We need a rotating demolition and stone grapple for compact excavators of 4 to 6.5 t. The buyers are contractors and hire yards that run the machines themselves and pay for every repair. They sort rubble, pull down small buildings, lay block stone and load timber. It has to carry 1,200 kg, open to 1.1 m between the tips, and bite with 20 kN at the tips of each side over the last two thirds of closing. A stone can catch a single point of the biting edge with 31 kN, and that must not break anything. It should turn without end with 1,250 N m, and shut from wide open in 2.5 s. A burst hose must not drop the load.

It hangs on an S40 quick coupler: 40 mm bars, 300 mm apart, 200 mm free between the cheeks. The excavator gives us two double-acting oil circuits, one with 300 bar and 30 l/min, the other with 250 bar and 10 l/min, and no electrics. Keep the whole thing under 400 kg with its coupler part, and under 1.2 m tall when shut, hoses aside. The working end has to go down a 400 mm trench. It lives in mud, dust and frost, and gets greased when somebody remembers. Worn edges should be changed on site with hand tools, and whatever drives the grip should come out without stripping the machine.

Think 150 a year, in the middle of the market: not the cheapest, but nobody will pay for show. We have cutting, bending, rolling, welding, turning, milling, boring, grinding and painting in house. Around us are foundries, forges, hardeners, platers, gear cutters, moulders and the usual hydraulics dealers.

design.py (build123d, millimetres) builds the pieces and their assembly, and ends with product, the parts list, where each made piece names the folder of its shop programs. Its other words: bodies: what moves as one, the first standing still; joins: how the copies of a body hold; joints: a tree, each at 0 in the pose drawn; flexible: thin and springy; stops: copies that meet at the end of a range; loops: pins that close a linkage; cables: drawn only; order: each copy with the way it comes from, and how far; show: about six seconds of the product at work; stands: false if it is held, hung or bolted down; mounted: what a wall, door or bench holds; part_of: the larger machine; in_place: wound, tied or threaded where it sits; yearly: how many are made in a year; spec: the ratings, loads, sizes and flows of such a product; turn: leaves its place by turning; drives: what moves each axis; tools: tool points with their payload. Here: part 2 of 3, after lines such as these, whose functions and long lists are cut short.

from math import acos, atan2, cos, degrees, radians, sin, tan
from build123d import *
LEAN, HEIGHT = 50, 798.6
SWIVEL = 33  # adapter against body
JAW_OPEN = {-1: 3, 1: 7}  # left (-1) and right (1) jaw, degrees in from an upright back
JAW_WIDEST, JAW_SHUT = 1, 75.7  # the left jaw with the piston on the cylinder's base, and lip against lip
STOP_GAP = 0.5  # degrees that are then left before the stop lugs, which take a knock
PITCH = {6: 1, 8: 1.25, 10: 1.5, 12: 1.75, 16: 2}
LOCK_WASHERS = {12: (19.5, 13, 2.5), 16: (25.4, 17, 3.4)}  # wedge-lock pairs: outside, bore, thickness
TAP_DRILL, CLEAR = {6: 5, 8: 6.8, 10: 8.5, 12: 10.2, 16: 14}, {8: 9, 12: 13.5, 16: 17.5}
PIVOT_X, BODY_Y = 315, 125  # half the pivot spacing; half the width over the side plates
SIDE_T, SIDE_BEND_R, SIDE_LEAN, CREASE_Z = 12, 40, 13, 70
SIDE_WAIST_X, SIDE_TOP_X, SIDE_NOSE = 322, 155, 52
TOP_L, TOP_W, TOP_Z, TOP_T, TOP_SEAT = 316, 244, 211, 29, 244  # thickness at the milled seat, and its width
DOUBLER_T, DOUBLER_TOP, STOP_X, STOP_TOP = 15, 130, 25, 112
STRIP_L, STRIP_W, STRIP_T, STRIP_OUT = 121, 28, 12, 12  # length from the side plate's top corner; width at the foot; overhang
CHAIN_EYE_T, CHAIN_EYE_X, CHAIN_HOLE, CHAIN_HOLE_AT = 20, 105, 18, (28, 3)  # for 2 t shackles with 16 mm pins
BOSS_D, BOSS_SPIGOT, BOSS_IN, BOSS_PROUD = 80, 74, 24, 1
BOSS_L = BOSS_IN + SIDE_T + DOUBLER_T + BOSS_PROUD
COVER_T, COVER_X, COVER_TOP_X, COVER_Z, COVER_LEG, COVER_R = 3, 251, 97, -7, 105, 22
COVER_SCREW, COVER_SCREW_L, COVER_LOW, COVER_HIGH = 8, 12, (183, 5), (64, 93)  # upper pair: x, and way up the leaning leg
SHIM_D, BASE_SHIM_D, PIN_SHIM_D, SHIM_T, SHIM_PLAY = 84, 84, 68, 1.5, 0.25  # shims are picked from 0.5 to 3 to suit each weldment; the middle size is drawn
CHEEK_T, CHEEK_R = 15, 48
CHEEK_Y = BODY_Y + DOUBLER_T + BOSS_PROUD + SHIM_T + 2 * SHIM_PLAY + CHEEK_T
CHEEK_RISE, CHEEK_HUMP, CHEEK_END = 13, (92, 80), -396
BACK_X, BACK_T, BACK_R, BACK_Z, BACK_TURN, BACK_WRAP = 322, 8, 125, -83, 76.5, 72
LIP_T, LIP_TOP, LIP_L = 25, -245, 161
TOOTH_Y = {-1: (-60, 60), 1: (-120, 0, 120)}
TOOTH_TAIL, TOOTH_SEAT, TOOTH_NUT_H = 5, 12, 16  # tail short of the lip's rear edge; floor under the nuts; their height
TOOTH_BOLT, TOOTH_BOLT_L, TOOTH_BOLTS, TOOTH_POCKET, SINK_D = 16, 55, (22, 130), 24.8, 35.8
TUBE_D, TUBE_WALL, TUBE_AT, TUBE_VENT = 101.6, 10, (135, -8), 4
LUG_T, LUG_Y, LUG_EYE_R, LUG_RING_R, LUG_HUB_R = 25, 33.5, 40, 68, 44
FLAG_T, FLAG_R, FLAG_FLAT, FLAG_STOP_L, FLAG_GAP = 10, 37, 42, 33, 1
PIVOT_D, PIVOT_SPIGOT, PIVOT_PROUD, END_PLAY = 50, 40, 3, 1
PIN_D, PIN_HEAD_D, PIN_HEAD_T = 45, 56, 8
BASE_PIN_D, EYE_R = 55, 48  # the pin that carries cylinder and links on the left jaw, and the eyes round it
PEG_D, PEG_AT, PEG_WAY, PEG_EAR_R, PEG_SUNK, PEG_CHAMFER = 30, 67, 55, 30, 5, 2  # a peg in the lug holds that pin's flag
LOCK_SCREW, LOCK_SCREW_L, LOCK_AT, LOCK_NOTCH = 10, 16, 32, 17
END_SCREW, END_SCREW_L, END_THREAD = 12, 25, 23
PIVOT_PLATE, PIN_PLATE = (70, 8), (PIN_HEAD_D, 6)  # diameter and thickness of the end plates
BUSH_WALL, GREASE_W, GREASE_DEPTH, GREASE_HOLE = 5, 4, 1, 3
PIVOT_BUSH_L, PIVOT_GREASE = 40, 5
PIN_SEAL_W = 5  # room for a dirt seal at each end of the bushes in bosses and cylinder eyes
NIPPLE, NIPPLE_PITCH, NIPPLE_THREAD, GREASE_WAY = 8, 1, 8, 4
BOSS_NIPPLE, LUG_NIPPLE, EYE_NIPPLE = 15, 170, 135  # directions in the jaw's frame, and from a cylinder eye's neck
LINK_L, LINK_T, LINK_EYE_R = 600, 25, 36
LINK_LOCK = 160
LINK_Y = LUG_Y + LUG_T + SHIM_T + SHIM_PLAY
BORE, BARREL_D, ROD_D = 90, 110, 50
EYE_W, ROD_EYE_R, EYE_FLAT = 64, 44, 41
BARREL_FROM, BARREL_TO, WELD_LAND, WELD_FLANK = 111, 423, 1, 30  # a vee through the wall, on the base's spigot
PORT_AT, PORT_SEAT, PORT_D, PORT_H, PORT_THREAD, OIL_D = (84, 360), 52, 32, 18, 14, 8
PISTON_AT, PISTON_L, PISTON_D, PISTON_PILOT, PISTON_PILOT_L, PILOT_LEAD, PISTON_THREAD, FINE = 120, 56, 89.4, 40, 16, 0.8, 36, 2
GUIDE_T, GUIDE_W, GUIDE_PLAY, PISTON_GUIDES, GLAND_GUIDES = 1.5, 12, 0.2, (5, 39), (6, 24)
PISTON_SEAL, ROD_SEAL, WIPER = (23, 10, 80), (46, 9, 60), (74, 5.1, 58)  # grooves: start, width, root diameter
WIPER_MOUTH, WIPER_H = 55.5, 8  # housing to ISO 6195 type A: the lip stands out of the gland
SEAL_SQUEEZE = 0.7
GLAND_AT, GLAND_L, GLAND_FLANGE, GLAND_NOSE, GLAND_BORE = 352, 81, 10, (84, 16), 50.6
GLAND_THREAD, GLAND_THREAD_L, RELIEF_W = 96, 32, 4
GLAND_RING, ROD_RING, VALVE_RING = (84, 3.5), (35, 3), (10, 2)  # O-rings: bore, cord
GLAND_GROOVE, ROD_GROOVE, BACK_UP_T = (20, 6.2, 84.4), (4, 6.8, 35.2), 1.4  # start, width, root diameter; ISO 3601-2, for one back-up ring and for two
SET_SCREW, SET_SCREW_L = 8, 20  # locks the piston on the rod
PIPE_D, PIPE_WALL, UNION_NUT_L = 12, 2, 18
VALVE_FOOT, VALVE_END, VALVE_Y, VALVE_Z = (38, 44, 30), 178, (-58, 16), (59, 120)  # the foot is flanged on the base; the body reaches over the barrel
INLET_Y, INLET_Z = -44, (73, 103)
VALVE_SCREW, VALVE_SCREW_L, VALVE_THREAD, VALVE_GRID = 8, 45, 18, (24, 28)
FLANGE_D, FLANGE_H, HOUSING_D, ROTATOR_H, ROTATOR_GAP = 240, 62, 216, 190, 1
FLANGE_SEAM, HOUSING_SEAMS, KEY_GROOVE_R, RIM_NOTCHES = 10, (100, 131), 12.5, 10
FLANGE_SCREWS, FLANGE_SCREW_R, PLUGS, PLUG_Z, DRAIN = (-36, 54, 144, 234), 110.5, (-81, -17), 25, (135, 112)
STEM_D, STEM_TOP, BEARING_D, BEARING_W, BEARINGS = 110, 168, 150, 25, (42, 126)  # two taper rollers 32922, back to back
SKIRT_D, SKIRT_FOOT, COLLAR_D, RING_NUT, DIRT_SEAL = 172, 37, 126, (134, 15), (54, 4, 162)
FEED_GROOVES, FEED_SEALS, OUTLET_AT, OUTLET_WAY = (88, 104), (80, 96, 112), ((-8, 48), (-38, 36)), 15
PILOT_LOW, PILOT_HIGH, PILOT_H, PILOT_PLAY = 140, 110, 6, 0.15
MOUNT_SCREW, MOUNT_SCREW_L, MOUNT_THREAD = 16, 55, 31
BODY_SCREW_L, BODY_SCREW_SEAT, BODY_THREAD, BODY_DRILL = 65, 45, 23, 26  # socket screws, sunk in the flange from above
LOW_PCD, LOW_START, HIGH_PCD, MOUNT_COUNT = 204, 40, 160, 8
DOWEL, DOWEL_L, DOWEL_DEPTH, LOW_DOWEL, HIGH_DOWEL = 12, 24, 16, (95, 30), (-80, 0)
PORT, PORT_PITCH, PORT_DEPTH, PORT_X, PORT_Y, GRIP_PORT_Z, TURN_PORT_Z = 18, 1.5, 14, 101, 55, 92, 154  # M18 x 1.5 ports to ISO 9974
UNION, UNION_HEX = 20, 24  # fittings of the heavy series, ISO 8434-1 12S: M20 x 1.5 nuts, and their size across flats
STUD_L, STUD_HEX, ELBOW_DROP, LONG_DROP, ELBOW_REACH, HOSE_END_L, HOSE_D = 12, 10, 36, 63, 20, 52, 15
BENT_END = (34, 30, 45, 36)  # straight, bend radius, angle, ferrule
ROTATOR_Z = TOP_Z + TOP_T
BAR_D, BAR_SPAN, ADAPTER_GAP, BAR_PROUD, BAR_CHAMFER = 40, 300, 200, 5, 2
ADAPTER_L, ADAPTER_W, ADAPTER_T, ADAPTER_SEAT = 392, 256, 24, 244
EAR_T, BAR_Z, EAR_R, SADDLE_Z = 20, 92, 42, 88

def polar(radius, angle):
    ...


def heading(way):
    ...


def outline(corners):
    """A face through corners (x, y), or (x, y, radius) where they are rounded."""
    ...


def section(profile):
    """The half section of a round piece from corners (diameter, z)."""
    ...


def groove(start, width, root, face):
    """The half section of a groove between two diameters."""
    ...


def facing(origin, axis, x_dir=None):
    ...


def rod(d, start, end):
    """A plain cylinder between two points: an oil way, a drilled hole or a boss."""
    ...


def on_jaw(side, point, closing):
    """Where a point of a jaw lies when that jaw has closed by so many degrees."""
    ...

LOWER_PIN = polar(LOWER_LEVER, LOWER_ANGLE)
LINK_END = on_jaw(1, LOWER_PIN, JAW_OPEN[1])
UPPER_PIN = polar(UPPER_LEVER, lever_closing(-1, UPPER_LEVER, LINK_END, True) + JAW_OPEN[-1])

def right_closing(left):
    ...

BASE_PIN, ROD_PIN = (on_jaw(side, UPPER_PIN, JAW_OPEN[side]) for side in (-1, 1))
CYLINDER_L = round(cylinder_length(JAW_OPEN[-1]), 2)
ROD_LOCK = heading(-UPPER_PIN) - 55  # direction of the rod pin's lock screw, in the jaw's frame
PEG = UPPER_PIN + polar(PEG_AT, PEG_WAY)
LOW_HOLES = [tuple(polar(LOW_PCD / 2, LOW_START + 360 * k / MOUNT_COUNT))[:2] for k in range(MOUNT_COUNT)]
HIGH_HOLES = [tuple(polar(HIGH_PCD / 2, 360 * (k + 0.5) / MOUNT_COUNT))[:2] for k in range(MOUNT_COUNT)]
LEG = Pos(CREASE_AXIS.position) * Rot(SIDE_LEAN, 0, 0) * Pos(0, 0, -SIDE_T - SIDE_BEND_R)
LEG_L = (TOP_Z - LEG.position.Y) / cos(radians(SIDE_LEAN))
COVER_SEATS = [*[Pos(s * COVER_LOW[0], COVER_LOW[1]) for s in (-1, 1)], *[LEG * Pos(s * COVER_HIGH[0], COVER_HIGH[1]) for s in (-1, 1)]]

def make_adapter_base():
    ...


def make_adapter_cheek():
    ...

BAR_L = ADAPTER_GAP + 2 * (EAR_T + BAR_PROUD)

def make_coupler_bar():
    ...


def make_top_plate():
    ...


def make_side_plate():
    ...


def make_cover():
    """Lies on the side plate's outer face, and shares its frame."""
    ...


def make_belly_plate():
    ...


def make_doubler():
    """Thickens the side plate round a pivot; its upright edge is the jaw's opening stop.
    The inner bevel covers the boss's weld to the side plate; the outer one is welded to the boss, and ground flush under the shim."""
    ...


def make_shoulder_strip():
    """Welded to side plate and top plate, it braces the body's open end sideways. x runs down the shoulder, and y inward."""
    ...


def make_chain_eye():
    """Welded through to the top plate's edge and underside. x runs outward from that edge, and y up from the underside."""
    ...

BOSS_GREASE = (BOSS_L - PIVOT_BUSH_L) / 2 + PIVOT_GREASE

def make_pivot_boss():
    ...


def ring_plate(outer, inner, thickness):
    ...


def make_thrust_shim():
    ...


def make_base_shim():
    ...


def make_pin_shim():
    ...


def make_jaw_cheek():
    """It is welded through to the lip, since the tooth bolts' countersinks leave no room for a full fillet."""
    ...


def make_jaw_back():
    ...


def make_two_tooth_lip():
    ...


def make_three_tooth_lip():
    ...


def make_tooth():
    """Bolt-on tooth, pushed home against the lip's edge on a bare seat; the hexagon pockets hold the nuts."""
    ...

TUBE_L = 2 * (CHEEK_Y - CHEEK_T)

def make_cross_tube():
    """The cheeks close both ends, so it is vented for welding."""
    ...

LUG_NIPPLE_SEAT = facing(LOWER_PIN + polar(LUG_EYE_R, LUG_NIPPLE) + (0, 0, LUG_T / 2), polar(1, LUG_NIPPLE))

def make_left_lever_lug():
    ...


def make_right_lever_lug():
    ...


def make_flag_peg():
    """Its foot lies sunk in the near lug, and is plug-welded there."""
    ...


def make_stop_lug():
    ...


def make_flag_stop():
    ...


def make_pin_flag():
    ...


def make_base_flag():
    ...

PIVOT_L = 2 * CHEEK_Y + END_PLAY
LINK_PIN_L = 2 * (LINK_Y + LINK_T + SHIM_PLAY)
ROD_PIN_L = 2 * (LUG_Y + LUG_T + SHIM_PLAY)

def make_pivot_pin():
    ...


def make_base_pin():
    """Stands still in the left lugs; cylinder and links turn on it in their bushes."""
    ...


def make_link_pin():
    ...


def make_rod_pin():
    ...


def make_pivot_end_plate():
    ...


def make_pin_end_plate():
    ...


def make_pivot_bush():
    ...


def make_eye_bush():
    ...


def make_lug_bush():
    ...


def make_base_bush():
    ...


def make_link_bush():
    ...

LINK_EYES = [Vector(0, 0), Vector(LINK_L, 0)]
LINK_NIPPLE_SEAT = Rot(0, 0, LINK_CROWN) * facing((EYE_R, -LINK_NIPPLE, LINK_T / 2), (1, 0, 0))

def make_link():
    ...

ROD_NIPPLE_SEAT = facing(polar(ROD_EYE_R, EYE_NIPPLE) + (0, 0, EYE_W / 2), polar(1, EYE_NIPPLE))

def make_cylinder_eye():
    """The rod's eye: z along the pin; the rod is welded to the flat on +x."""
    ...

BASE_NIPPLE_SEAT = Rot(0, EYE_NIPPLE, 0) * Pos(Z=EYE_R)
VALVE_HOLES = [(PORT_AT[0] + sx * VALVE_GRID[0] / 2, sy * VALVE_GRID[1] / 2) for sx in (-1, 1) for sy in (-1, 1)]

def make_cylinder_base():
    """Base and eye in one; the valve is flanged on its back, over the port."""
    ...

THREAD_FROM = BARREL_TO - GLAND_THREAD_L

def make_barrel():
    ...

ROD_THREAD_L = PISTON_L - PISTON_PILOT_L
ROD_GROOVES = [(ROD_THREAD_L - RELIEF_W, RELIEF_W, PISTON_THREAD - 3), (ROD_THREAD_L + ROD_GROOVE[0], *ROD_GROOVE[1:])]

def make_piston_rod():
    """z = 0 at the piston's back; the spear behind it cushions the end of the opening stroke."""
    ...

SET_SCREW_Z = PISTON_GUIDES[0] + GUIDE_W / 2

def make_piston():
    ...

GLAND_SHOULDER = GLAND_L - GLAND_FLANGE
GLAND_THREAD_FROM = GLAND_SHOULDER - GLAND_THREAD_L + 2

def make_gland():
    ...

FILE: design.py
def make_port_boss():
    with BuildPart() as part:
        with BuildSketch():
            Circle(PORT_D / 2)
        extrude(amount=PORT_H)
        chamfer(part.edges().sort_by(Axis.Z)[-1], 1)
        with Locations((0, 0, PORT_H)):
            CounterBoreHole((PORT - PORT_PITCH) / 2, PORT / 2, PORT_THREAD)
    return part.part


PIPE_Z, PIPE_FROM = PORT_SEAT + PORT_H + ELBOW_DROP, VALVE_END + STUD_HEX + STUD_L
PIPE_L = PORT_AT[1] - ELBOW_REACH - STUD_L - PIPE_FROM


def make_oil_pipe():
    return ring_plate(PIPE_D, PIPE_D - 2 * PIPE_WALL, PIPE_L)


# ---- Bought: rotator. Its vane motor and relief valves are the rotator maker's
PLUG_THREAD, FLANGE_THREAD = (20, 1.5, 10), (12, 1.75, 12)  # diameter, pitch, length
FLANGE_SCREW_SEATS = [Rot(0, 0, a) * Pos(FLANGE_SCREW_R, 0, FLANGE_H - 16) for a in FLANGE_SCREWS]
PLUG_SEATS = [Rot(0, 0, a) * facing((FLANGE_D / 2 - 2, 0, PLUG_Z), (1, 0, 0)) for a in PLUGS]
DRAIN_SEAT = Rot(0, 0, DRAIN[0]) * facing((HOUSING_D / 2 - 2, 0, DRAIN[1]), (1, 0, 0))
SUPPLY_PORTS = [(PORT_X, y, z) for z in (TURN_PORT_Z, GRIP_PORT_Z) for y in (-PORT_Y, PORT_Y)]
OUTLETS = [(x, y, -TOP_T) for x, y in OUTLET_AT]


def plug_room(seat):
    return [seat * rod(30, (0, 0, 0), (0, 0, 5)), seat * rod(PLUG_THREAD[0], (0, 0, -PLUG_THREAD[2] - 2), (0, 0, 0))]


def make_rotator_housing():
    """The bearings' outer rings stand against the land between them; the lower one sits in a skirt that reaches into the flange."""
    foot, pilot, seat, land, nut = FLANGE_H + ROTATOR_GAP, PILOT_HIGH - PILOT_PLAY, BEARING_D + 0.2, STEM_D + 0.2, RING_NUT[0] + 4
    low, high = BEARINGS[0] + BEARING_W + 0.1, BEARINGS[1] - 0.1
    with BuildPart() as part:
        revolve(section([(seat, SKIRT_FOOT), (SKIRT_D, SKIRT_FOOT), (SKIRT_D, foot), (HOUSING_D - 4, foot), (HOUSING_D, foot + 2), (HOUSING_D, ROTATOR_H - 2), (HOUSING_D - 4, ROTATOR_H),
                         (pilot, ROTATOR_H), (pilot, ROTATOR_H + PILOT_H - 1), (pilot - 2, ROTATOR_H + PILOT_H), (0, ROTATOR_H + PILOT_H), (0, STEM_TOP + 1), (nut, STEM_TOP + 1),
                         (nut, high + BEARING_W + 1), (seat, high + BEARING_W + 1), (seat, high), (nut, high), (nut, high - 1), (land, high - 1),
                         (land, low + 1), (nut, low + 1), (nut, low), (seat, low)]), Axis.Z)
        for z in HOUSING_SEAMS:
            revolve(groove(z, 1, HOUSING_D - 2, HOUSING_D + 1), Axis.Z, mode=Mode.SUBTRACT)
        revolve(groove(*DIRT_SEAL, SKIRT_D + 1), Axis.Z, mode=Mode.SUBTRACT)
        with BuildSketch(Plane.XY.offset(foot)):  # the flange's screws, and their key, pass down these grooves
            with PolarLocations((LOW_PCD + HOUSING_D) / 4, 2, start_angle=90):
                SlotCenterToCenter((HOUSING_D - LOW_PCD) / 2, 2 * KEY_GROOVE_R)
        extrude(amount=ROTATOR_H, mode=Mode.SUBTRACT)
        with BuildSketch(Plane.XY.offset(ROTATOR_H)):
            with PolarLocations(HOUSING_D / 2 - 7.5, RIM_NOTCHES):
                Circle(8)
        extrude(amount=-14, mode=Mode.SUBTRACT)
        for x, y, z in SUPPLY_PORTS:
            add(rod(32, (x - 28, y, z), (x, y, z)))
        for z in FEED_SEALS:
            revolve(groove(z - 2, 4, STEM_D, STEM_D + 10), Axis.Z, mode=Mode.SUBTRACT)
        for (x, y, z), level, inward in zip(SUPPLY_PORTS, (TURN_PORT_Z, TURN_PORT_Z, *FEED_GROOVES), (0.8, 0.8, 0.48, 0.48)):
            add(rod(PORT, (x - PORT_DEPTH, y, z), (x, y, z)), mode=Mode.SUBTRACT)
            add(rod(OIL_D, (x - PORT_DEPTH + 4, y, z), ((x - PORT_DEPTH) * inward, y * inward, level)), mode=Mode.SUBTRACT)
        with Locations(*[(*at, ROTATOR_H) for at in HIGH_HOLES]):
            Hole(MOUNT_SCREW / 2, MOUNT_THREAD)
        with Locations((*HIGH_DOWEL, ROTATOR_H)):
            Hole(DOWEL / 2 + 0.05, DOWEL_L / 2 + 2)
        add(plug_room(DRAIN_SEAT), mode=Mode.SUBTRACT)
    return part.part


def make_rotator_shaft():
    """The lower bearing's inner ring stands on its collar; the load hangs from the ring nut on the upper one."""
    pilot, well, floor = PILOT_LOW - PILOT_PLAY, SKIRT_D + 1, SKIRT_FOOT - ROTATOR_GAP
    with BuildPart() as part:
        revolve(section([(0, -TOP_T), (pilot - 2, -TOP_T), (pilot, 1 - TOP_T), (pilot, 0), (FLANGE_D - 2, 0), (FLANGE_D, 1), (FLANGE_D, FLANGE_H - 5), (FLANGE_D - 10, FLANGE_H),
                         (well, FLANGE_H), (well, floor), (COLLAR_D, floor), (COLLAR_D, BEARINGS[0]), (STEM_D, BEARINGS[0]), (STEM_D, STEM_TOP), (0, STEM_TOP)]), Axis.Z)
        revolve(groove(FLANGE_SEAM, 1, FLANGE_D - 2, FLANGE_D + 1), Axis.Z, mode=Mode.SUBTRACT)
        for level, (x, y, z) in zip(FEED_GROOVES, OUTLETS):
            top = Vector(0.7 * x, 0.7 * y, level)
            revolve(groove(level - 4, 8, STEM_D - 10, STEM_D + 1), Axis.Z, mode=Mode.SUBTRACT)
            add(rod(OIL_D, (x, y, z + PORT_DEPTH - 4), top + (0, 0, 5)), mode=Mode.SUBTRACT)
            add(rod(OIL_D - 1, top, (1.2 * x, 1.2 * y, level)), mode=Mode.SUBTRACT)
            add(rod(PORT, (x, y, z), (x, y, z + PORT_DEPTH)), mode=Mode.SUBTRACT)
        with Locations(*[(*at, FLANGE_H) for at in LOW_HOLES]):
            CounterBoreHole(CLEAR[MOUNT_SCREW] / 2, KEY_GROOVE_R, FLANGE_H - BODY_SCREW_SEAT, FLANGE_H)
        with Locations(LOW_DOWEL):
            Hole(DOWEL / 2 + 0.05, DOWEL_L / 2 + 2)
        for seat in FLANGE_SCREW_SEATS:
            add([seat * rod(25, (0, 0, 0), (0, 0, 20)), seat * rod(FLANGE_THREAD[0], (0, 0, -FLANGE_THREAD[2] - 2), (0, 0, 0))], mode=Mode.SUBTRACT)
        for seat in PLUG_SEATS:
            add(plug_room(seat), mode=Mode.SUBTRACT)
    return part.part


def make_rotator_bearing():
    return ring_plate(BEARING_D, STEM_D, BEARING_W)


def make_rotator_nut():
    return ring_plate(RING_NUT[0], STEM_D, RING_NUT[1])


def make_rotator_seal():
    return lip_seal((0, 4, STEM_D + 10), STEM_D)


def make_rotator_dirt_seal():
    return lip_seal(DIRT_SEAL, SKIRT_D + 1)


def make_rotator_plug():
    return socket_screw(*PLUG_THREAD[::2], 28, 4, 10)


def make_rotator_flange_screw():
    return socket_screw(*FLANGE_THREAD[::2], 18, 12, 10)


# ---- Bought: valve, seals and fittings
VALVE_PORTS = [*[(VALVE_END, INLET_Y, z) for z in INLET_Z], (VALVE_END, 0, PIPE_Z)]
FOOT_TOP, VALVE_FROM = EYE_R + VALVE_FOOT[2], PORT_AT[0] + VALVE_FOOT[0] / 2


def make_holding_valve():
    """Double overcentre valve, with x along the cylinder and z up from its axis; only the hexagons of its cartridges are drawn"""
    middle, level = (VALVE_FROM + VALVE_END) / 2, FOOT_TOP - 10
    with BuildPart() as part:
        with BuildSketch(Plane.XZ.offset(-VALVE_Y[1])):
            add(outline([(VALVE_FROM, VALVE_Z[0]), (VALVE_END, VALVE_Z[0]), (VALVE_END, VALVE_Z[1]), (middle, VALVE_Z[1]), (VALVE_FROM, FOOT_TOP + 6)]))
        extrude(amount=VALVE_Y[1] - VALVE_Y[0], dir=(0, -1, 0))
        with Locations((PORT_AT[0], 0, EYE_R)):
            Box(*VALVE_FOOT, align=(Align.CENTER, Align.CENTER, Align.MIN))
        with BuildSketch(Plane.XZ.offset(-VALVE_Y[1])):
            with Locations(*[(middle + 10, z) for z in INLET_Z]):
                RegularPolygon(11, 6, major_radius=False)
        extrude(amount=-6)
        for x, y, z in VALVE_PORTS:
            add(rod(PORT, (x - PORT_DEPTH, y, z), (x, y, z)), mode=Mode.SUBTRACT)
            add(rod(OIL_D, (middle + 5, y, z), (x, y, z)), mode=Mode.SUBTRACT)
        ways = [((middle + 10, INLET_Y, INLET_Z[1]), (middle + 10, 0, PIPE_Z)), ((middle + 10, INLET_Y, INLET_Z[0]), (VALVE_FROM + 10, 0, level))]
        add([rod(OIL_D - 1, *ends) for ends in ways], mode=Mode.SUBTRACT)
        add(rod(OIL_D, (PORT_AT[0] - 5, 0, level), (VALVE_FROM + 15, 0, level)), mode=Mode.SUBTRACT)
        add(rod(OIL_D - 1, (PORT_AT[0], 0, EYE_R), (PORT_AT[0], 0, level)), mode=Mode.SUBTRACT)
        with Locations((PORT_AT[0], 0, EYE_R)):
            Hole(VALVE_RING[0] / 2 + VALVE_RING[1], 0.8 * VALVE_RING[1])
        with Locations(*[(*at, FOOT_TOP) for at in VALVE_HOLES]):
            Hole(CLEAR[VALVE_SCREW] / 2, VALVE_FOOT[2])
    return part.part


def o_ring(bore, cord):
    with BuildPart() as part:
        Torus((bore + cord) / 2, cord / 2)
    return part.part


def lip_seal(cut, face):
    """A seal that stands in a groove, with a lip that presses on the face of that diameter."""
    (start, width, root), way = cut, 1 if face > cut[2] else -1
    with BuildPart() as part:
        revolve(section([(root, start + 0.6), (face - 3 * way, start + 0.6), (face + 2 * SEAL_SQUEEZE * way, start + width / 2 - 1), (face + 2 * SEAL_SQUEEZE * way, start + width / 2 + 1),
                         (face - 3 * way, start + width - 0.6), (root, start + width - 0.6)]), Axis.Z)
    return part.part


def make_wiper():
    """Its heel fills the groove, and its lip leans out on to the rod."""
    (start, width, root), tip = WIPER, WIPER[0] + WIPER_H
    with BuildPart() as part:
        revolve(section([(root, start), (root, start + width - 0.1), (WIPER_MOUTH - 0.5, start + width - 0.1), (ROD_D + 1, tip), (ROD_D - 2 * SEAL_SQUEEZE, tip),
                         (ROD_D - 2 * SEAL_SQUEEZE, tip - 1), (ROD_D + 2, start + width - 1), (ROD_D + 2, start)]), Axis.Z)
    return part.part


def hexagon(across_flats, z):
    with BuildSketch() as sketch:
        RegularPolygon(across_flats / 2, 6, major_radius=False)
    return Pos(Z=z) * sketch.sketch


def make_stud_coupling():
    with BuildPart() as part:
        extrude(hexagon(24, 0), amount=STUD_HEX)
        add(rod(PORT, (0, 0, -STUD_L), (0, 0, 0)))
        add(rod(UNION, (0, 0, STUD_HEX), (0, 0, STUD_HEX + STUD_L)))
        Hole(OIL_D / 2)
    return part.part


def elbow(drop):
    with BuildPart() as part:
        extrude(hexagon(24, 0), amount=STUD_HEX - 2)
        add(rod(PORT, (0, 0, -STUD_L), (0, 0, drop)))
        with Locations((0, 0, drop)):
            Box(22, 22, 22)
        add(rod(UNION, (0, 0, drop), (ELBOW_REACH + STUD_L, 0, drop)))
        add(rod(OIL_D, (0, 0, -STUD_L), (0, 0, drop + 5)), mode=Mode.SUBTRACT)
        add(rod(OIL_D - 1, (0, 0, drop), (ELBOW_REACH + STUD_L, 0, drop)), mode=Mode.SUBTRACT)
    return part.part


def make_stud_elbow():
    return elbow(ELBOW_DROP)


def make_long_elbow():
    return elbow(LONG_DROP)


def make_union_nut():
    """Drawn in one with the cutting ring that bites the pipe"""
    with BuildPart() as part:
        extrude(hexagon(UNION_HEX, 1), amount=UNION_NUT_L)
        Hole(UNION / 2, STUD_L)
        Hole(PIPE_D / 2)
    return part.part


def make_hose_end():
    with BuildPart() as part:
        extrude(hexagon(UNION_HEX, 1), amount=16)
        revolve(section([(0, 16), (13, 16), (13, 22), (18, 22), (20, 25), (20, HOSE_END_L), (0, HOSE_END_L)]), Axis.Z)
        Hole(UNION / 2, STUD_L)
        Hole(OIL_D / 2)
    return part.part


BENT_MOUTH = Pos(BENT_END[1], 0, BENT_END[0]) * Rot(0, BENT_END[2], 0) * Pos(-BENT_END[1], 0, BENT_END[3])


def make_bent_hose_end():
    straight, radius, angle, ferrule = BENT_END
    with BuildPart() as part:
        extrude(hexagon(UNION_HEX, 1), amount=16)
        add(rod(13, (0, 0, 16), (0, 0, straight)))
        Hole(UNION / 2, STUD_L)
        Hole(OIL_D / 2)
        revolve(part.faces().sort_by(Axis.Z)[-1], Axis((radius, 0, straight), (0, 1, 0)), angle)
        add(BENT_MOUTH * Solid.revolve(section([(OIL_D, -ferrule), (13, -ferrule), (13, -30), (18, -30), (20, -27), (20, 0), (OIL_D, 0)]), 360, Axis.Z))
    return part.part


def make_cable_tie():
    with BuildPart() as part:
        with BuildSketch():
            SlotCenterToCenter(HOSE_D + 1, HOSE_D + 3)
            with Locations((HOSE_D + 4, 0)):
                Rectangle(7, 7)
                Rectangle(13, 1.5, align=(Align.MIN, Align.CENTER))  # the cut tail
            SlotCenterToCenter(HOSE_D + 1, HOSE_D, mode=Mode.SUBTRACT)
        extrude(amount=3.8, both=True)
    return part.part


def make_grease_nipple():
    with BuildPart() as part:
        extrude(hexagon(9, 0), amount=3)
        revolve(section([(0, -5.5), (NIPPLE, -5.5), (NIPPLE, 0), (6, 0), (6, 3), (4.8, 5), (6.5, 7), (6.5, 8), (4, 9.5), (0, 9.5)]), Axis.Z)
        Hole(1)
    return part.part


# ---- Bought: screws, nuts and dowels
def shank(d, length):
    return section([(0, 0), (d, 0), (d, 0.6 - length), (d - 1.2, -length), (0, -length)])


def hexagon_head(across_flats, height):
    with BuildPart() as part:
        extrude(hexagon(across_flats, 0), amount=height)
        revolve(section([(0, 0), (across_flats, 0), (1.2 * across_flats, 0.07 * across_flats), (1.2 * across_flats, height - 0.07 * across_flats),
                         (across_flats - 0.2, height), (0, height)]), Axis.Z, mode=Mode.INTERSECT)
    return part.part


def hexagon_bolt(d, length, across_flats, height):
    with BuildPart() as part:
        add(hexagon_head(across_flats, height))
        revolve(shank(d, length), Axis.Z)
    return part.part


def socket_screw(d, length, head_d, head_h, key):
    with BuildPart() as part:
        revolve(section([(0, 0), (head_d, 0), (head_d, 0.9 * head_h), (head_d - 0.2 * head_h, head_h), (0, head_h)]), Axis.Z)
        revolve(shank(d, length), Axis.Z)
        extrude(hexagon(key, head_h), amount=-0.55 * d, mode=Mode.SUBTRACT)
    return part.part


def make_cover_screw():
    with BuildPart() as part:
        add(hexagon_bolt(COVER_SCREW, COVER_SCREW_L, 13, 8))
        revolve(section([(0, 0), (18, 0), (18, 1.2), (12, 2.6), (0, 2.6)]), Axis.Z)
    return part.part


def make_tooth_bolt():
    with BuildPart() as part:
        revolve(shank(TOOTH_BOLT, TOOTH_BOLT_L), Axis.Z)
        revolve(section([(0, 0), (SINK_D, 0), (TOOTH_BOLT, (TOOTH_BOLT - SINK_D) / 2), (0, (TOOTH_BOLT - SINK_D) / 2)]), Axis.Z)
        extrude(hexagon(10, 0), amount=-5, mode=Mode.SUBTRACT)
    return part.part


def make_tooth_nut():
    with BuildPart() as part:
        add(hexagon_head(24, TOOTH_NUT_H))
        Hole(TOOTH_BOLT / 2)
    return part.part


def set_screw(d, length):
    with BuildPart() as part:
        revolve(shank(d, length), Axis.Z)
        extrude(hexagon(d / 2, 0), amount=-0.4 * d, mode=Mode.SUBTRACT)
    return part.part


def make_dowel():
    with BuildPart() as part:
        Cylinder(DOWEL / 2, DOWEL_L, align=(Align.CENTER, Align.CENTER, Align.MIN))
        chamfer(part.edges().filter_by(GeomType.CIRCLE), 1.2)
    return part.part


# ---- Frames. Lists run left before right, and near (-y) before far
SIDES = (-1, 1)
GRAPPLE = Pos(0, 0, HEIGHT) * Rot(0, LEAN, 0)
SHAFT = GRAPPLE * Pos(Z=ROTATOR_Z)
HOUSING = SHAFT * Rot(0, 0, SWIVEL)
ADAPTER = HOUSING * Pos(Z=ROTATOR_H)
WALLS = [GRAPPLE * facing((0, s * BODY_Y, 0), (0, -s, 0), (s, 0, 0)) for s in SIDES]
PIVOTS = {s: GRAPPLE * Pos(s * PIVOT_X, 0, 0) * Rot(0, 0, 90 - 90 * s) for s in SIDES}
JAWS = {s: PIVOTS[s] * Rot(0, JAW_OPEN[s], 0) for s in SIDES}
STOPS = {s: JAWS[s] * Rot(0, STOP_GAP - widest, 0) for s, widest in zip(SIDES, (JAW_WIDEST, right_closing(JAW_WIDEST)))}
LIPS = {s: JAWS[s] * facing((BACK_X, 0, LIP_TOP), (1, 0, 0), (0, 0, -1)) for s in SIDES}
LINKS = GRAPPLE * Pos(BASE_PIN.X, 0, BASE_PIN.Y) * Rot(0, -heading(LINK_END - BASE_PIN), 0)
RAM = GRAPPLE * Pos(BASE_PIN.X, 0, BASE_PIN.Y) * Rot(0, -heading(ROD_PIN - BASE_PIN), 0)
CYLINDER = RAM * facing((0, 0, 0), (1, 0, 0), (0, 0, 1))
PISTON, GLAND = CYLINDER * Pos(Z=PISTON_AT), CYLINDER * Pos(Z=GLAND_AT)


def plates(frame, inner, thickness, side=1):
    """Places for a near and a far plate, upright in that frame, their inner faces so far from the middle."""
    return [frame * Pos(0, s * side * (inner + thickness / 2) + thickness / 2, 0) * Rot(90, 0, 0) for s in SIDES]


def across(frame, point, y, way, angle=0):
    """A place at a point (x, z) of that frame, with its axis along y and its x axis at that angle."""
    return frame * facing((point.X, y, point.Y), (0, way, 0), (cos(radians(angle)), 0, sin(radians(angle))))


def shoulder(wall, side):
    """One blank serves both ends of a wall: at one of them it lies turned over."""
    top, foot = Vector(side * SIDE_TOP_X, LEG_L), Vector(side * SIDE_WAIST_X, 0)
    down = (foot - top).normalized()
    return wall * LEG * facing(top, (down.Y, -down.X, 0), down) * Pos(Z=-STRIP_T if side > 0 else 0)


BOSSES = [across(PIVOTS[s], Vector(), s * y * (BODY_Y - SIDE_T - BOSS_IN), s * y, BOSS_NIPPLE) for s in SIDES for y in SIDES]
PIVOT_SEALS = [(BOSS_L - PIVOT_BUSH_L) / 2 - PIN_SEAL_W, (BOSS_L + PIVOT_BUSH_L) / 2]  # in a boss, inner end first
EYE_SEALS = [0, EYE_W - PIN_SEAL_W]
CHAIN_EYES = [GRAPPLE * facing((s * CHAIN_EYE_X, y * TOP_W / 2, TOP_Z), (y, 0, 0), (0, y, 0)) * Pos(Z=-CHAIN_EYE_T / 2) for s in SIDES for y in SIDES]
LUGS = {s: plates(JAWS[s], LUG_Y, LUG_T, s) for s in SIDES}
TEETH = [LIPS[s] * Pos(TOOTH_TAIL, y, LIP_T) for s in SIDES for y in TOOTH_Y[s]]
PIVOT_PINS = [across(JAWS[s], Vector(), -s * CHEEK_Y, s, CHEEK_RISE) for s in SIDES]
LINK_PLATES = plates(LINKS, LINK_Y, LINK_T)
BASE_PIN_SEAT = across(JAWS[-1], UPPER_PIN, LINK_Y + LINK_T, -1, PEG_WAY)
LINK_PIN_SEAT = across(LINKS, LINK_EYES[1], -LINK_Y - LINK_T, 1, LINK_LOCK)
ROD_PIN_SEAT = across(JAWS[1], UPPER_PIN, -LUG_Y - LUG_T, 1, ROD_LOCK)
WIDE_ENDS = [*[at * Pos(Z=PIVOT_L) for at in PIVOT_PINS], BASE_PIN_SEAT * Pos(Z=LINK_PIN_L)]
PIN_ENDS = [LINK_PIN_SEAT * Pos(Z=LINK_PIN_L), ROD_PIN_SEAT * Pos(Z=ROD_PIN_L)]
BASE_EYE, ROD_EYE = across(RAM, Vector(), EYE_W / 2, -1), across(RAM, Vector(CYLINDER_L, 0), -EYE_W / 2, 1, 180)
SUPPLY = [HOUSING * facing(at, (1, 0, 0), (0, 0, 1)) for at in SUPPLY_PORTS]
*VALVE_INLETS, VALVE_OUTLET = (RAM * facing(at, (1, 0, 0), (0, 1, 0)) for at in VALVE_PORTS)
ELBOWS = [SHAFT * facing(at, (0, 0, -1), polar(1, OUTLET_WAY)) for at in OUTLETS]
PIPE_ELBOW = RAM * Pos(PORT_AT[1], 0, PORT_SEAT + PORT_H) * Rot(0, 0, 180)
*ELBOW_MOUTHS, PIPE_MOUTH = (at * facing((ELBOW_REACH, 0, drop), (1, 0, 0), (0, 0, 1)) for at, drop in zip([*ELBOWS, PIPE_ELBOW], (ELBOW_DROP, LONG_DROP, ELBOW_DROP)))
HOSE_ENDS = [*[at * Pos(Z=STUD_HEX) for at in SUPPLY[:2] + VALVE_INLETS], *ELBOW_MOUTHS]
BENT_ENDS = [at * Pos(Z=STUD_HEX) for at in SUPPLY[2:]]

# Supply hoses, in the adapter's frame: x, z and heading of each pair's middle, and how far apart in y and in x its hoses lie
HOSE_RUNS = {"turn": [(252, -2, 48, 34, 0), (286, 123, 87, 11.3, 11.3), (258, 312, 104, 11.3, 11.3), (216, 455, 109, 11.3, 11.3)],
             "grip": [(262, -8, 36, 96, 0), (325, 58, 54, 50, 6), (380, 178, 75, 11.3, 11.3), (393, 307, 92, 11.3, 11.3), (374, 418, 104, 11.3, 11.3),
                      (347, 506, 112, 11.3, 11.3), (304, 594, 119, 11.3, 11.3), (196, 753, 127, 11.3, 11.3)]}
HOSE_TIES = [HOSE_RUNS["turn"][1], HOSE_RUNS["grip"][2], HOSE_RUNS["grip"][5]]


def hose_station(station, side):
    x, z, angle, wide, apart = station
    return ADAPTER * Pos(x, 0, z) * Rot(0, 90 - angle, 0) * Pos(-side * apart / 2, side * wide / 2, 0)


if __name__ == "__main__":
    adapter_cheek, coupler_bar, side_plate, cover, doubler = make_adapter_cheek(), make_coupler_bar(), make_side_plate(), make_cover(), make_doubler()
    shoulder_strip, pivot_boss, thrust_shim, jaw_cheek, jaw_back = make_shoulder_strip(), make_pivot_boss(), make_thrust_shim(), make_jaw_cheek(), make_jaw_back()
    cross_tube, left_lug, right_lug, stop_lug, flag_stop = make_cross_tube(), make_left_lever_lug(), make_right_lever_lug(), make_stop_lug(), make_flag_stop()
    tooth, tooth_bolt, tooth_nut, link, cover_screw = make_tooth(), make_tooth_bolt(), make_tooth_nut(), make_link(), make_cover_screw()
    pivot_pin, pin_flag, pivot_end_plate, pin_end_plate = make_pivot_pin(), make_pin_flag(), make_pivot_end_plate(), make_pin_end_plate()
    pivot_bush, link_bush, lug_bush, nipple, dowel = make_pivot_bush(), make_link_bush(), make_lug_bush(), make_grease_nipple(), make_dowel()
    bearing, feed_seal, plug, flange_screw = make_rotator_bearing(), make_rotator_seal(), make_rotator_plug(), make_rotator_flange_screw()
    stud, stud_elbow, union_nut, hose_end, bent_end, tie = make_stud_coupling(), make_stud_elbow(), make_union_nut(), make_hose_end(), make_bent_hose_end(), make_cable_tie()
    adapter_screw, end_screw = hexagon_bolt(MOUNT_SCREW, MOUNT_SCREW_L, 24, 10), hexagon_bolt(END_SCREW, END_SCREW_L, 18, 7.5)
    body_screw = socket_screw(MOUNT_SCREW, BODY_SCREW_L, 24, 16, 14)
    chain_eye = make_chain_eye()
    pivot_seal, eye_seal, base_seal = [lip_seal((0, PIN_SEAL_W, d + 2 * BUSH_WALL), d) for d in (PIVOT_D, PIN_D, BASE_PIN_D)]
    lock_screw, valve_screw = socket_screw(LOCK_SCREW, LOCK_SCREW_L, 16, 10, 8), socket_screw(VALVE_SCREW, VALVE_SCREW_L, 13, 8, 6)
    piston_guide, rod_guide = ring_plate(BORE - 0.04, BORE - 2 * GUIDE_T, GUIDE_W), ring_plate(ROD_D + 2 * GUIDE_T, ROD_D, GUIDE_W)
    piston_back_up, gland_back_up = ring_plate(PISTON_PILOT, ROD_GROOVE[2], BACK_UP_T), ring_plate(BORE, GLAND_GROOVE[2], BACK_UP_T)
    base_shim, pin_shim, mount_washer, end_washer = make_base_shim(), make_pin_shim(), ring_plate(*LOCK_WASHERS[MOUNT_SCREW]), ring_plate(*LOCK_WASHERS[END_SCREW])
    flip, on_mount_washer, on_end_washer = Rot(180, 0, 0), Pos(Z=LOCK_WASHERS[MOUNT_SCREW][2]), Pos(Z=LOCK_WASHERS[END_SCREW][2])
    adapter_seats = [ADAPTER * Pos(*at, ADAPTER_T) for at in HIGH_HOLES]
    end_seats = [*[at * Pos(Z=PIVOT_PLATE[1]) for at in WIDE_ENDS], *[at * Pos(Z=PIN_PLATE[1]) for at in PIN_ENDS]]
    base_shims, pin_shims = (plates(LINKS * Pos(eye), LINK_Y - SHIM_T - SHIM_PLAY / 2, SHIM_T) for eye in LINK_EYES)

    assembly = Compound(children=[
        ADAPTER * make_adapter_base(),  # Adapter base-1
        *[at * adapter_cheek for at in plates(ADAPTER * Pos(Z=ADAPTER_T), ADAPTER_GAP / 2, EAR_T)],  # Adapter cheek
        *[across(ADAPTER, Vector(s * BAR_SPAN / 2, ADAPTER_T + BAR_Z), -BAR_L / 2, 1) * coupler_bar for s in SIDES],  # Coupler bar
        *[at * mount_washer for at in adapter_seats],  # Rotator washer
        *[at * on_mount_washer * adapter_screw for at in adapter_seats],  # Adapter screw
        ADAPTER * Pos(*HIGH_DOWEL, -DOWEL_L / 2) * dowel,  # Dowel-1
        HOUSING * make_rotator_housing(),  # Rotator housing-1
        SHAFT * make_rotator_shaft(),  # Rotator shaft-1
        *[SHAFT * Pos(Z=z) * bearing for z in BEARINGS],  # Rotator bearing
        *[HOUSING * Pos(Z=z - 2) * feed_seal for z in FEED_SEALS],  # Rotator seal
        HOUSING * make_rotator_dirt_seal(),  # Rotator dirt seal-1
        SHAFT * Pos(Z=BEARINGS[1] + BEARING_W) * make_rotator_nut(),  # Rotator nut-1
        *[at * plug for at in (SHAFT * PLUG_SEATS[0], SHAFT * PLUG_SEATS[1], HOUSING * DRAIN_SEAT)],  # Rotator plug
        *[SHAFT * at * flange_screw for at in FLANGE_SCREW_SEATS],  # Rotator flange screw
        *[SHAFT * Pos(*at, BODY_SCREW_SEAT) * body_screw for at in LOW_HOLES],  # Body screw
        SHAFT * Pos(*LOW_DOWEL, -DOWEL_L / 2) * dowel,  # Dowel-2
        GRAPPLE * Pos(Z=TOP_Z) * make_top_plate(),  # Top plate-1
        GRAPPLE * Rot(90, 0, 0) * make_belly_plate(),  # Belly plate-1
        *[wall * side_plate for wall in WALLS],  # Side plate
        *[at * doubler for s in SIDES for at in plates(PIVOTS[s], BODY_Y, DOUBLER_T, s)],  # Doubler
        *[shoulder(wall, s * y) * shoulder_strip for s in SIDES for y, wall in zip(SIDES, WALLS)],  # Shoulder strip
        *[at * chain_eye for at in CHAIN_EYES],  # Chain eye
        *[at * pivot_boss for at in BOSSES],  # Pivot boss
        *[at * Pos(Z=(BOSS_L - PIVOT_BUSH_L) / 2) * pivot_bush for at in BOSSES],  # Pivot bush
        *[at * Pos(Z=z) * pivot_seal for z in PIVOT_SEALS for at in BOSSES],  # Pivot seal
        *[at * Pos(Z=BOSS_L + SHIM_PLAY) * thrust_shim for at in BOSSES],  # Thrust shim
        *[wall * cover for wall in WALLS],  # Cover
        *[wall * at * Pos(Z=-COVER_T) * flip * cover_screw for wall in WALLS for at in COVER_SEATS],  # Cover screw
        *[at * jaw_cheek for s in SIDES for at in plates(JAWS[s], CHEEK_Y - CHEEK_T, CHEEK_T, s)],  # Jaw cheek
        *[JAWS[s] * Rot(90, 0, 0) * jaw_back for s in SIDES],  # Jaw back
        LIPS[-1] * make_two_tooth_lip(),  # Two tooth lip-1
        LIPS[1] * make_three_tooth_lip(),  # Three tooth lip-1
        *[across(JAWS[s], Vector(TUBE_AT), -TUBE_L / 2, 1) * cross_tube for s in SIDES],  # Cross tube
        *[at * left_lug for at in LUGS[-1]],  # Left lever lug
        *[at * right_lug for at in LUGS[1]],  # Right lever lug
        *[at * Pos(LOWER_PIN) * lug_bush for at in LUGS[1]],  # Lug bush
        across(JAWS[-1], PEG, LUG_Y + PEG_SUNK, 1) * make_flag_peg(),  # Flag peg-1
        *[at * stop_lug for s in SIDES for at in plates(STOPS[s], CHEEK_Y - CHEEK_T - DOUBLER_T, DOUBLER_T, s)],  # Stop lug
        *[at * Pos(Z=-FLAG_T) * flag_stop for at in PIVOT_PINS],  # Flag stop
        *[at * tooth for at in TEETH],  # Tooth

        *[at * Pos(x, 0, -LIP_T) * flip * tooth_bolt for at in TEETH for x in TOOTH_BOLTS],  # Tooth bolt
        *[at * Pos(x, 0, TOOTH_SEAT) * tooth_nut for at in TEETH for x in TOOTH_BOLTS],  # Tooth nut
        *[at * pivot_pin for at in PIVOT_PINS],  # Pivot pin
        *[at * Pos(Z=-FLAG_T) * pin_flag for at in PIVOT_PINS],  # Pin flag
        *[at * pivot_end_plate for at in WIDE_ENDS],  # Pivot end plate
        *[at * link for at in LINK_PLATES],  # Link
        *[at * link_bush for at in LINK_PLATES],  # Link bush
        BASE_PIN_SEAT * make_base_pin(),  # Base pin-1
        BASE_PIN_SEAT * Pos(Z=-FLAG_T) * make_base_flag(),  # Base flag-1
        *[at * base_shim for at in base_shims],  # Base shim
        LINK_PIN_SEAT * make_link_pin(),  # Link pin-1
        *[at * pin_shim for at in pin_shims],  # Pin shim
        ROD_PIN_SEAT * make_rod_pin(),  # Rod pin-1
        *[at * pin_end_plate for at in PIN_ENDS],  # Pin end plate
        *[at * end_washer for at in end_seats],  # End washer
        *[at * on_end_washer * end_screw for at in end_seats],  # End screw
        *[at * Pos(LOCK_AT, 0, 0) * flip * lock_screw for at in (LINK_PIN_SEAT, ROD_PIN_SEAT)],  # Lock screw
        ROD_EYE * make_cylinder_eye(),  # Cylinder eye-1
        ROD_EYE * Pos(Z=PIN_SEAL_W) * make_eye_bush(),  # Eye bush-1
        *[ROD_EYE * Pos(Z=z) * eye_seal for z in EYE_SEALS],  # Eye seal
        CYLINDER * make_cylinder_base(),  # Cylinder base-1
        BASE_EYE * Pos(Z=PIN_SEAL_W) * make_base_bush(),  # Base bush-1
        *[BASE_EYE * Pos(Z=z) * base_seal for z in EYE_SEALS],  # Base seal
        CYLINDER * make_barrel(),  # Barrel-1
        RAM * Pos(PORT_AT[1], 0, PORT_SEAT) * make_port_boss(),  # Port boss-1
        RAM * facing((PIPE_FROM, 0, PIPE_Z), (1, 0, 0)) * make_oil_pipe(),  # Oil pipe-1
        PISTON * make_piston_rod(),  # Piston rod-1
        PISTON * make_piston(),  # Piston-1
        PISTON * facing((PISTON_THREAD / 2 + SET_SCREW_L, 0, SET_SCREW_Z), (1, 0, 0)) * set_screw(SET_SCREW, SET_SCREW_L),  # Set screw-1
        PISTON * lip_seal(PISTON_SEAL, BORE),  # Piston seal-1
        *[PISTON * Pos(Z=z + GUIDE_PLAY / 2) * piston_guide for z in PISTON_GUIDES],  # Piston guide strip
        PISTON * Pos(Z=ROD_GROOVES[1][0] + ROD_GROOVE[1] / 2) * o_ring(*ROD_RING),  # Piston O-ring-1
        *[PISTON * Pos(Z=ROD_GROOVES[1][0] + z) * piston_back_up for z in (0, ROD_GROOVE[1] - BACK_UP_T)],  # Piston back-up ring
        GLAND * make_gland(),  # Gland-1
        GLAND * lip_seal(ROD_SEAL, ROD_D),  # Rod seal-1
        GLAND * make_wiper(),  # Wiper-1
        *[GLAND * Pos(Z=z + GUIDE_PLAY / 2) * rod_guide for z in GLAND_GUIDES],  # Rod guide strip
        GLAND * Pos(Z=GLAND_GROOVE[0] + (GLAND_GROOVE[1] - BACK_UP_T) / 2) * o_ring(*GLAND_RING),  # Gland O-ring-1
        GLAND * Pos(Z=GLAND_GROOVE[0] + GLAND_GROOVE[1] - BACK_UP_T) * gland_back_up,  # Gland back-up ring-1
        RAM * make_holding_valve(),  # Holding valve-1
        RAM * Pos(PORT_AT[0], 0, EYE_R + 0.4 * VALVE_RING[1]) * o_ring(*VALVE_RING),  # Valve O-ring-1
        *[RAM * Pos(*at, FOOT_TOP) * valve_screw for at in VALVE_HOLES],  # Valve screw
        *[at * facing((BOSS_D / 2, 0, BOSS_GREASE), (1, 0, 0)) * nipple for at in BOSSES],  # Grease nipple
        *[at * LINK_NIPPLE_SEAT * nipple for at in LINK_PLATES],  # Grease nipple
        *[at * LUG_NIPPLE_SEAT * nipple for at in LUGS[1]],  # Grease nipple
        *[at * nipple for at in (CYLINDER * BASE_NIPPLE_SEAT, ROD_EYE * ROD_NIPPLE_SEAT)],  # Grease nipple
        *[at * stud for at in (*SUPPLY, *VALVE_INLETS, VALVE_OUTLET)],  # Stud coupling
        *[at * stud_elbow for at in (ELBOWS[0], PIPE_ELBOW)],  # Stud elbow
        ELBOWS[1] * make_long_elbow(),  # Long elbow-1
        *[at * union_nut for at in (VALVE_OUTLET * Pos(Z=STUD_HEX), PIPE_MOUTH)],  # Union nut
        *[at * hose_end for at in HOSE_ENDS],  # Hose end
        *[at * bent_end for at in BENT_ENDS],  # Bent hose end
        *[hose_station(at, 0) * Rot(0, 0, 135) * tie for at in HOSE_TIES],  # Cable tie
    ])


# ---- The product
def place(frame, *point):
    return list((frame * Pos(*point or (0, 0, 0))).position)


def way(frame, *direction):
    return list((frame * Pos(*direction)).position - frame.position)


def copies(piece, *numbers):
    return [f"{piece}-{n}" for n in numbers]


def made(name, material, finish, **more):
    return {name: {"folder": name.lower().replace(" ", "_"), "material": material, "finish": finish, **more}}


def thread(male, d, pitch, start, end):
    return {"male": male, "d": d, "pitch": pitch, "from": list(start), "to": list(end)}


def thread_under(seat, male, d, pitch, length):
    return thread(male, d, pitch, place(seat), place(seat, 0, 0, -length - (0 if male else 2)))


def elbow_threads(drop):
    return [thread(True, PORT, PORT_PITCH, (0, 0, 0), (0, 0, -STUD_L)), thread(True, UNION, PORT_PITCH, (ELBOW_REACH, 0, drop), (ELBOW_REACH + STUD_L, 0, drop))]


def put(names, frame=GRAPPLE, direction=(0, 0, 1), travel=60, **more):
    return {"put": [names] if isinstance(names, str) else names, "from": way(frame, *direction), "travel": travel, **more}


def put_by(names, frame, *moves):
    return {"put": [names] if isinstance(names, str) else names, "path": [way(frame, *move) for move in moves]}


def first(name):
    return {"put": [name]}


def group(name, *steps):
    return {"group": name, "steps": list(steps)}


def through(body, frame, sense=1):
    return [body, place(frame), way(frame, 0, 0, sense)]


S355, WEAR, CRMO, CASE, C45 = "structural steel S355", "wear steel 450 HB", "alloy steel 42CrMo4", "case-hardening steel 16MnCr5", "steel C45"
GREY, DARK, BLACK, ZINC = "#565a5e paint", "#37393d paint", "#2c2e2d paint", "zinc steel"
ROTATOR = "hydraulic rotator for rigid mounting, flanged, vane motor 1250 Nm at 250 bar, 50 kN axial, 34 kN radial, 20 kNm tilting, with two-way rotary union and relief valves"
LEFT, RIGHT, NEAR, FAR, UP, DOWN = (-1, 0, 0), (1, 0, 0), (0, -1, 0), (0, 1, 0), (0, 0, 1), (0, 0, -1)
LIP_NAME, LUG_NAME = {-1: "Two tooth lip-1", 1: "Three tooth lip-1"}, {-1: "Left lever lug", 1: "Right lever lug"}
PAIR, ONE, TOOTH_NUMBERS = {-1: (1, 2), 1: (3, 4)}, {-1: 1, 1: 2}, {-1: (1, 2), 1: (3, 4, 5)}
PAYLOAD, GRIP_FORCE, TOOTH_FORCE = 1200, 22000, 31000
HOSE_STEP = 70  # between the stations of an inner hose
INNER_RUNS = [[(129, 74, 173, -8), (185, 39, 163, -60), (182, -24, 149, -125), (124, -57, 144, -172)],
              [(101, 69, 148, 3), (167, 50, 139, -42), (183, -13, 123, -112), (129, -55, 114, -167)]]  # the inner hoses as they lie free: x, y, z and heading


def swing(far_pin):
    """How far a member from the left jaw's lever to that pin of the right jaw turns on the left jaw, from stop to stop."""
    drawn, *ends = (left - heading(on_jaw(1, far_pin, right_closing(left)) - on_jaw(-1, UPPER_PIN, left)) for left in (JAW_OPEN[-1], JAW_WIDEST, JAW_SHUT))
    return [end - drawn for end in ends]


def jaw_copies(s):
    bolts = [2 * n - k for n in TOOTH_NUMBERS[s] for k in (1, 0)]
    own = ["Flag peg-1"] if s < 0 else [*copies("Lug bush", 1, 2), *copies("Grease nipple", 7, 8)]
    return [*copies("Jaw cheek", *PAIR[s]), f"Jaw back-{ONE[s]}", LIP_NAME[s], f"Cross tube-{ONE[s]}", *copies(LUG_NAME[s], 1, 2), *copies("Stop lug", *PAIR[s]), f"Flag stop-{ONE[s]}",
            *own, *copies("Tooth", *TOOTH_NUMBERS[s]), *copies("Tooth bolt", *bolts), *copies("Tooth nut", *bolts)]


def pivot_copies(s):
    return [f"{piece}-{ONE[s]}" for piece in ("Pivot pin", "Pin flag", "Pivot end plate", "End washer", "End screw")]


def jaw_joins(s):
    """MAG fillet welds, preheated on the wear steel. Cheek to lip: a double-bevel weld, returned round the cheek's end; inside, its cap is 3.5 wide, clear of the countersinks."""
    cheeks, tube, back = copies("Jaw cheek", *PAIR[s]), f"Cross tube-{ONE[s]}", f"Jaw back-{ONE[s]}"
    welds = [*[(lug, tube) for lug in copies(LUG_NAME[s], 1, 2)], *[(cheek, other) for cheek in cheeks for other in (tube, back, LIP_NAME[s])], (back, LIP_NAME[s]),
             *zip(copies("Stop lug", *PAIR[s]), cheeks), (f"Flag stop-{ONE[s]}", cheeks[0]), (f"Pin flag-{ONE[s]}", f"Pivot pin-{ONE[s]}")]
    return [[*pair, "weld"] for pair in welds]


def jaw_steps(s):
    near, far = PAIR[s]
    bolts = [2 * n - k for n in TOOTH_NUMBERS[s] for k in (1, 0)]
    own = [put("Flag peg-1", direction=NEAR, travel=130)] if s < 0 else [
        put("Lug bush-1", direction=NEAR, travel=130), put("Lug bush-2", direction=FAR, travel=130), put(copies("Grease nipple", 7, 8), LUGS[s][0] * LUG_NIPPLE_SEAT, travel=30)]
    return [group(f"near cheek {ONE[s]}", first(f"Jaw cheek-{near}"), put(f"Stop lug-{near}", direction=FAR, travel=30), put(f"Flag stop-{ONE[s]}", direction=NEAR, travel=30)),
            group(f"far cheek {ONE[s]}", first(f"Jaw cheek-{far}"), put(f"Stop lug-{far}", direction=NEAR, travel=30)),
            group(f"jaw {ONE[s]}", first(f"Cross tube-{ONE[s]}"), put(f"{LUG_NAME[s]}-1", direction=NEAR, travel=120), put(f"{LUG_NAME[s]}-2", direction=FAR, travel=120),
                  put(f"@near cheek {ONE[s]}", direction=NEAR), put(f"@far cheek {ONE[s]}", direction=FAR), put(LIP_NAME[s], LIPS[s]), put(f"Jaw back-{ONE[s]}", JAWS[s], RIGHT, 160),
                  *own, put(copies("Tooth", *TOOTH_NUMBERS[s]), LIPS[s]), put(copies("Tooth nut", *bolts), LIPS[s], travel=40), put(copies("Tooth bolt", *bolts), LIPS[s], DOWN, 70)),
            group(f"pivot pin {ONE[s]}", first(f"Pivot pin-{ONE[s]}"), put(f"Pin flag-{ONE[s]}", direction=NEAR, travel=30))]


def end_steps(n, travel):
    return [put(f"{piece}-{n}", direction=FAR, travel=travel) for piece in ("End washer", "End screw")]


def pivot_steps(s):
    return [put(copies("Thrust shim", *PAIR[s]), PIVOTS[s], LEFT, 110), put(f"@pivot pin {ONE[s]}", direction=NEAR, travel=330),
            put(f"Pivot end plate-{ONE[s]}", direction=FAR, travel=30), *end_steps(ONE[s], 40)]


def inner_hose(start, end, run):
    """A level half turn from an elbow to the valve. The loop rolls as the barrel travels; its bow is drawn as fixed in the body"""
    heights = [(GRAPPLE.inverse() * start).position.Z, *[at[2] for at in run], run[-1][2]]
    slopes = [(after - before) / (2 * HOSE_STEP) for before, after in zip(heights, heights[2:])]
    bow = [GRAPPLE * facing((x, y, z), polar(1, way) + (0, 0, slope)) for (x, y, z, way), slope in zip(run, slopes)]
    return [*[through("body", at) for at in (start, *bow)], through("barrel", end, -1)]


def wall_steps(n, outward):
    return group(f"wall {n}", first(f"Side plate-{n}"), put(copies("Pivot boss", n, n + 2), direction=[-v for v in outward]), put(copies("Doubler", n, n + 2), direction=outward, travel=30))


SHAFT_COPIES = ["Rotator shaft-1", "Rotator nut-1", *copies("Rotator bearing", 1, 2), *copies("Rotator plug", 1, 2), *copies("Rotator flange screw", 1, 2, 3, 4)]
ROTATOR_COPIES = ["Rotator housing-1", *SHAFT_COPIES, *copies("Rotator seal", 1, 2, 3), "Rotator dirt seal-1", "Rotator plug-3"]
FRAME_COPIES = ["Top plate-1", "Belly plate-1", "Dowel-2", *copies("Pivot seal", *range(1, 9)), *copies("Side plate", 1, 2), *copies("Body screw", *range(1, 9)),
                *[name for piece in ("Doubler", "Shoulder strip", "Chain eye", "Pivot boss", "Pivot bush", "Thrust shim", "Grease nipple") for name in copies(piece, 1, 2, 3, 4)]]
LINK_COPIES = [*[name for piece in ("Link", "Link bush", "Base shim", "Pin shim") for name in copies(piece, 1, 2)], *copies("Grease nipple", 5, 6),
               "Link pin-1", "Pin end plate-1", "End washer-4", "End screw-4", "Lock screw-1"]
BARREL_COPIES = ["Barrel-1", "Cylinder base-1", "Base bush-1", *copies("Base seal", 1, 2), "Grease nipple-9", "Port boss-1", "Stud elbow-2", "Oil pipe-1", *copies("Union nut", 1, 2),
                 "Gland-1", "Rod seal-1", "Wiper-1", *copies("Rod guide strip", 1, 2), "Gland O-ring-1", "Gland back-up ring-1",
                 "Holding valve-1", "Valve O-ring-1", *copies("Valve screw", 1, 2, 3, 4), *copies("Stud coupling", 5, 6, 7), *copies("Hose end", 3, 4)]
ROD_COPIES = ["Piston rod-1", "Cylinder eye-1", "Eye bush-1", *copies("Eye seal", 1, 2), "Grease nipple-10", "Piston-1", "Set screw-1",
              "Piston seal-1", *copies("Piston guide strip", 1, 2), "Piston O-ring-1", *copies("Piston back-up ring", 1, 2)]

product = {
    "name": "Rotating universal grapple HG 65",
    "yearly": 150,
    "part_of": "compact excavator, 4 to 6.5 t",
    "stands": False,
    "mounted": copies("Coupler bar", 1, 2),  # in the hooks of the excavator's quick coupler
    "pieces": {
        **made("Adapter base", S355, DARK), **made("Adapter cheek", S355, DARK), **made("Coupler bar", S355, DARK),
        **made("Top plate", S355, GREY), **made("Side plate", S355, GREY), **made("Belly plate", WEAR, GREY), **made("Doubler", S355, GREY),
        **made("Shoulder strip", S355, GREY), **made("Chain eye", S355, GREY), **made("Pivot boss", S355, GREY), **made("Cover", "stainless steel 304", "stainless steel"),
        **made("Jaw cheek", WEAR, GREY), **made("Jaw back", WEAR, GREY), **made("Two tooth lip", WEAR, GREY), **made("Three tooth lip", WEAR, GREY),
        **made("Cross tube", S355, GREY), **made("Left lever lug", WEAR, GREY), **made("Right lever lug", WEAR, GREY), **made("Stop lug", S355, GREY),
        **made("Flag stop", S355, GREY), **made("Tooth", CRMO, BLACK), **made("Link", WEAR, GREY),
        **made("Base pin", CRMO, GREY), **made("Base flag", S355, GREY), **made("Flag peg", S355, GREY), **made("Base shim", "spring steel", "steel"),
        **made("Pivot pin", CRMO, GREY), **made("Pin flag", S355, GREY), **made("Link pin", CRMO, "blackened steel"), **made("Rod pin", CRMO, "blackened steel"),
        **made("Pivot end plate", S355, GREY), **made("Pin end plate", S355, GREY), **made("Thrust shim", "spring steel", "steel"), **made("Pin shim", "spring steel", "steel"),
        **made("Pivot bush", CASE, "steel"), **made("Eye bush", CASE, "steel"), **made("Lug bush", CASE, "steel"), **made("Base bush", CASE, "steel"), **made("Link bush", CASE, "steel"),
        **made("Cylinder eye", S355, BLACK), **made("Cylinder base", S355, BLACK), **made("Port boss", S355, BLACK), **made("Oil pipe", S355, BLACK),
        **made("Barrel", S355, BLACK, threads=[thread(False, GLAND_THREAD, FINE, (0, 0, BARREL_TO), (0, 0, THREAD_FROM))]),
        **made("Gland", C45, ZINC, threads=[thread(True, GLAND_THREAD, FINE, (0, 0, GLAND_THREAD_FROM), (0, 0, GLAND_SHOULDER - RELIEF_W))]),
        **made("Piston rod", CRMO, "chrome", threads=[thread(True, PISTON_THREAD, FINE, (0, 0, 0), (0, 0, ROD_THREAD_L - RELIEF_W))]),
        **made("Piston", CRMO, "steel", threads=[thread(False, PISTON_THREAD, FINE, (0, 0, 0), (0, 0, ROD_THREAD_L - 1))]),
        "Rotator housing": {"bought": ROTATOR, "material": "ductile iron", "finish": BLACK, "grams": 23300, "threads": [
            *[thread(False, MOUNT_SCREW, PITCH[MOUNT_SCREW], (*at, ROTATOR_H), (*at, ROTATOR_H - MOUNT_THREAD)) for at in HIGH_HOLES],
            *[thread(False, PORT, PORT_PITCH, (x, y, z), (x - PORT_DEPTH, y, z)) for x, y, z in SUPPLY_PORTS], thread_under(DRAIN_SEAT, False, *PLUG_THREAD)]},
        "Rotator shaft": {"bought": ROTATOR, "material": "steel", "finish": BLACK, "grams": 28700, "threads": [
            *[thread(False, PORT, PORT_PITCH, (x, y, z), (x, y, z + PORT_DEPTH)) for x, y, z in OUTLETS], thread(True, STEM_D, FINE, (0, 0, STEM_TOP), (0, 0, BEARINGS[1] + BEARING_W - FINE)),
            *[thread_under(seat, False, *PLUG_THREAD) for seat in PLUG_SEATS], *[thread_under(seat, False, *FLANGE_THREAD) for seat in FLANGE_SCREW_SEATS]]},
        "Rotator bearing": {"bought": ROTATOR, "material": "steel", "finish": "steel", "grams": 1250},
        "Rotator seal": {"bought": ROTATOR, "material": "TPU", "finish": "blue plastic", "grams": 7},
        "Rotator dirt seal": {"bought": ROTATOR, "material": "TPU", "finish": "blue plastic", "grams": 10},
        "Rotator nut": {"bought": ROTATOR, "material": "steel", "finish": "steel", "grams": 540, "threads": [thread(False, STEM_D, FINE, (0, 0, 0), (0, 0, RING_NUT[1]))]},
        "Rotator plug": {"bought": ROTATOR, "material": "steel", "finish": ZINC, "grams": 36, "threads": [thread_under(Pos(), True, *PLUG_THREAD)]},
        "Rotator flange screw": {"bought": ROTATOR, "material": "steel", "finish": ZINC, "grams": 30, "threads": [thread_under(Pos(), True, *FLANGE_THREAD)]},
        "Holding valve": {"bought": "double overcentre load-holding valve, flanged, relief set to 330 bar, 60 l/min", "material": "steel", "finish": ZINC, "grams": 2500,
                          "threads": [thread(False, PORT, PORT_PITCH, (x, y, z), (x - PORT_DEPTH, y, z)) for x, y, z in VALVE_PORTS]},
        "Piston seal": {"bought": "piston seal 90 x 80 x 9, 400 bar", "material": "TPU", "finish": "blue plastic", "grams": 12},
        "Rod seal": {"bought": "rod seal 50 x 60 x 8, 400 bar", "material": "TPU", "finish": "blue plastic", "grams": 7},
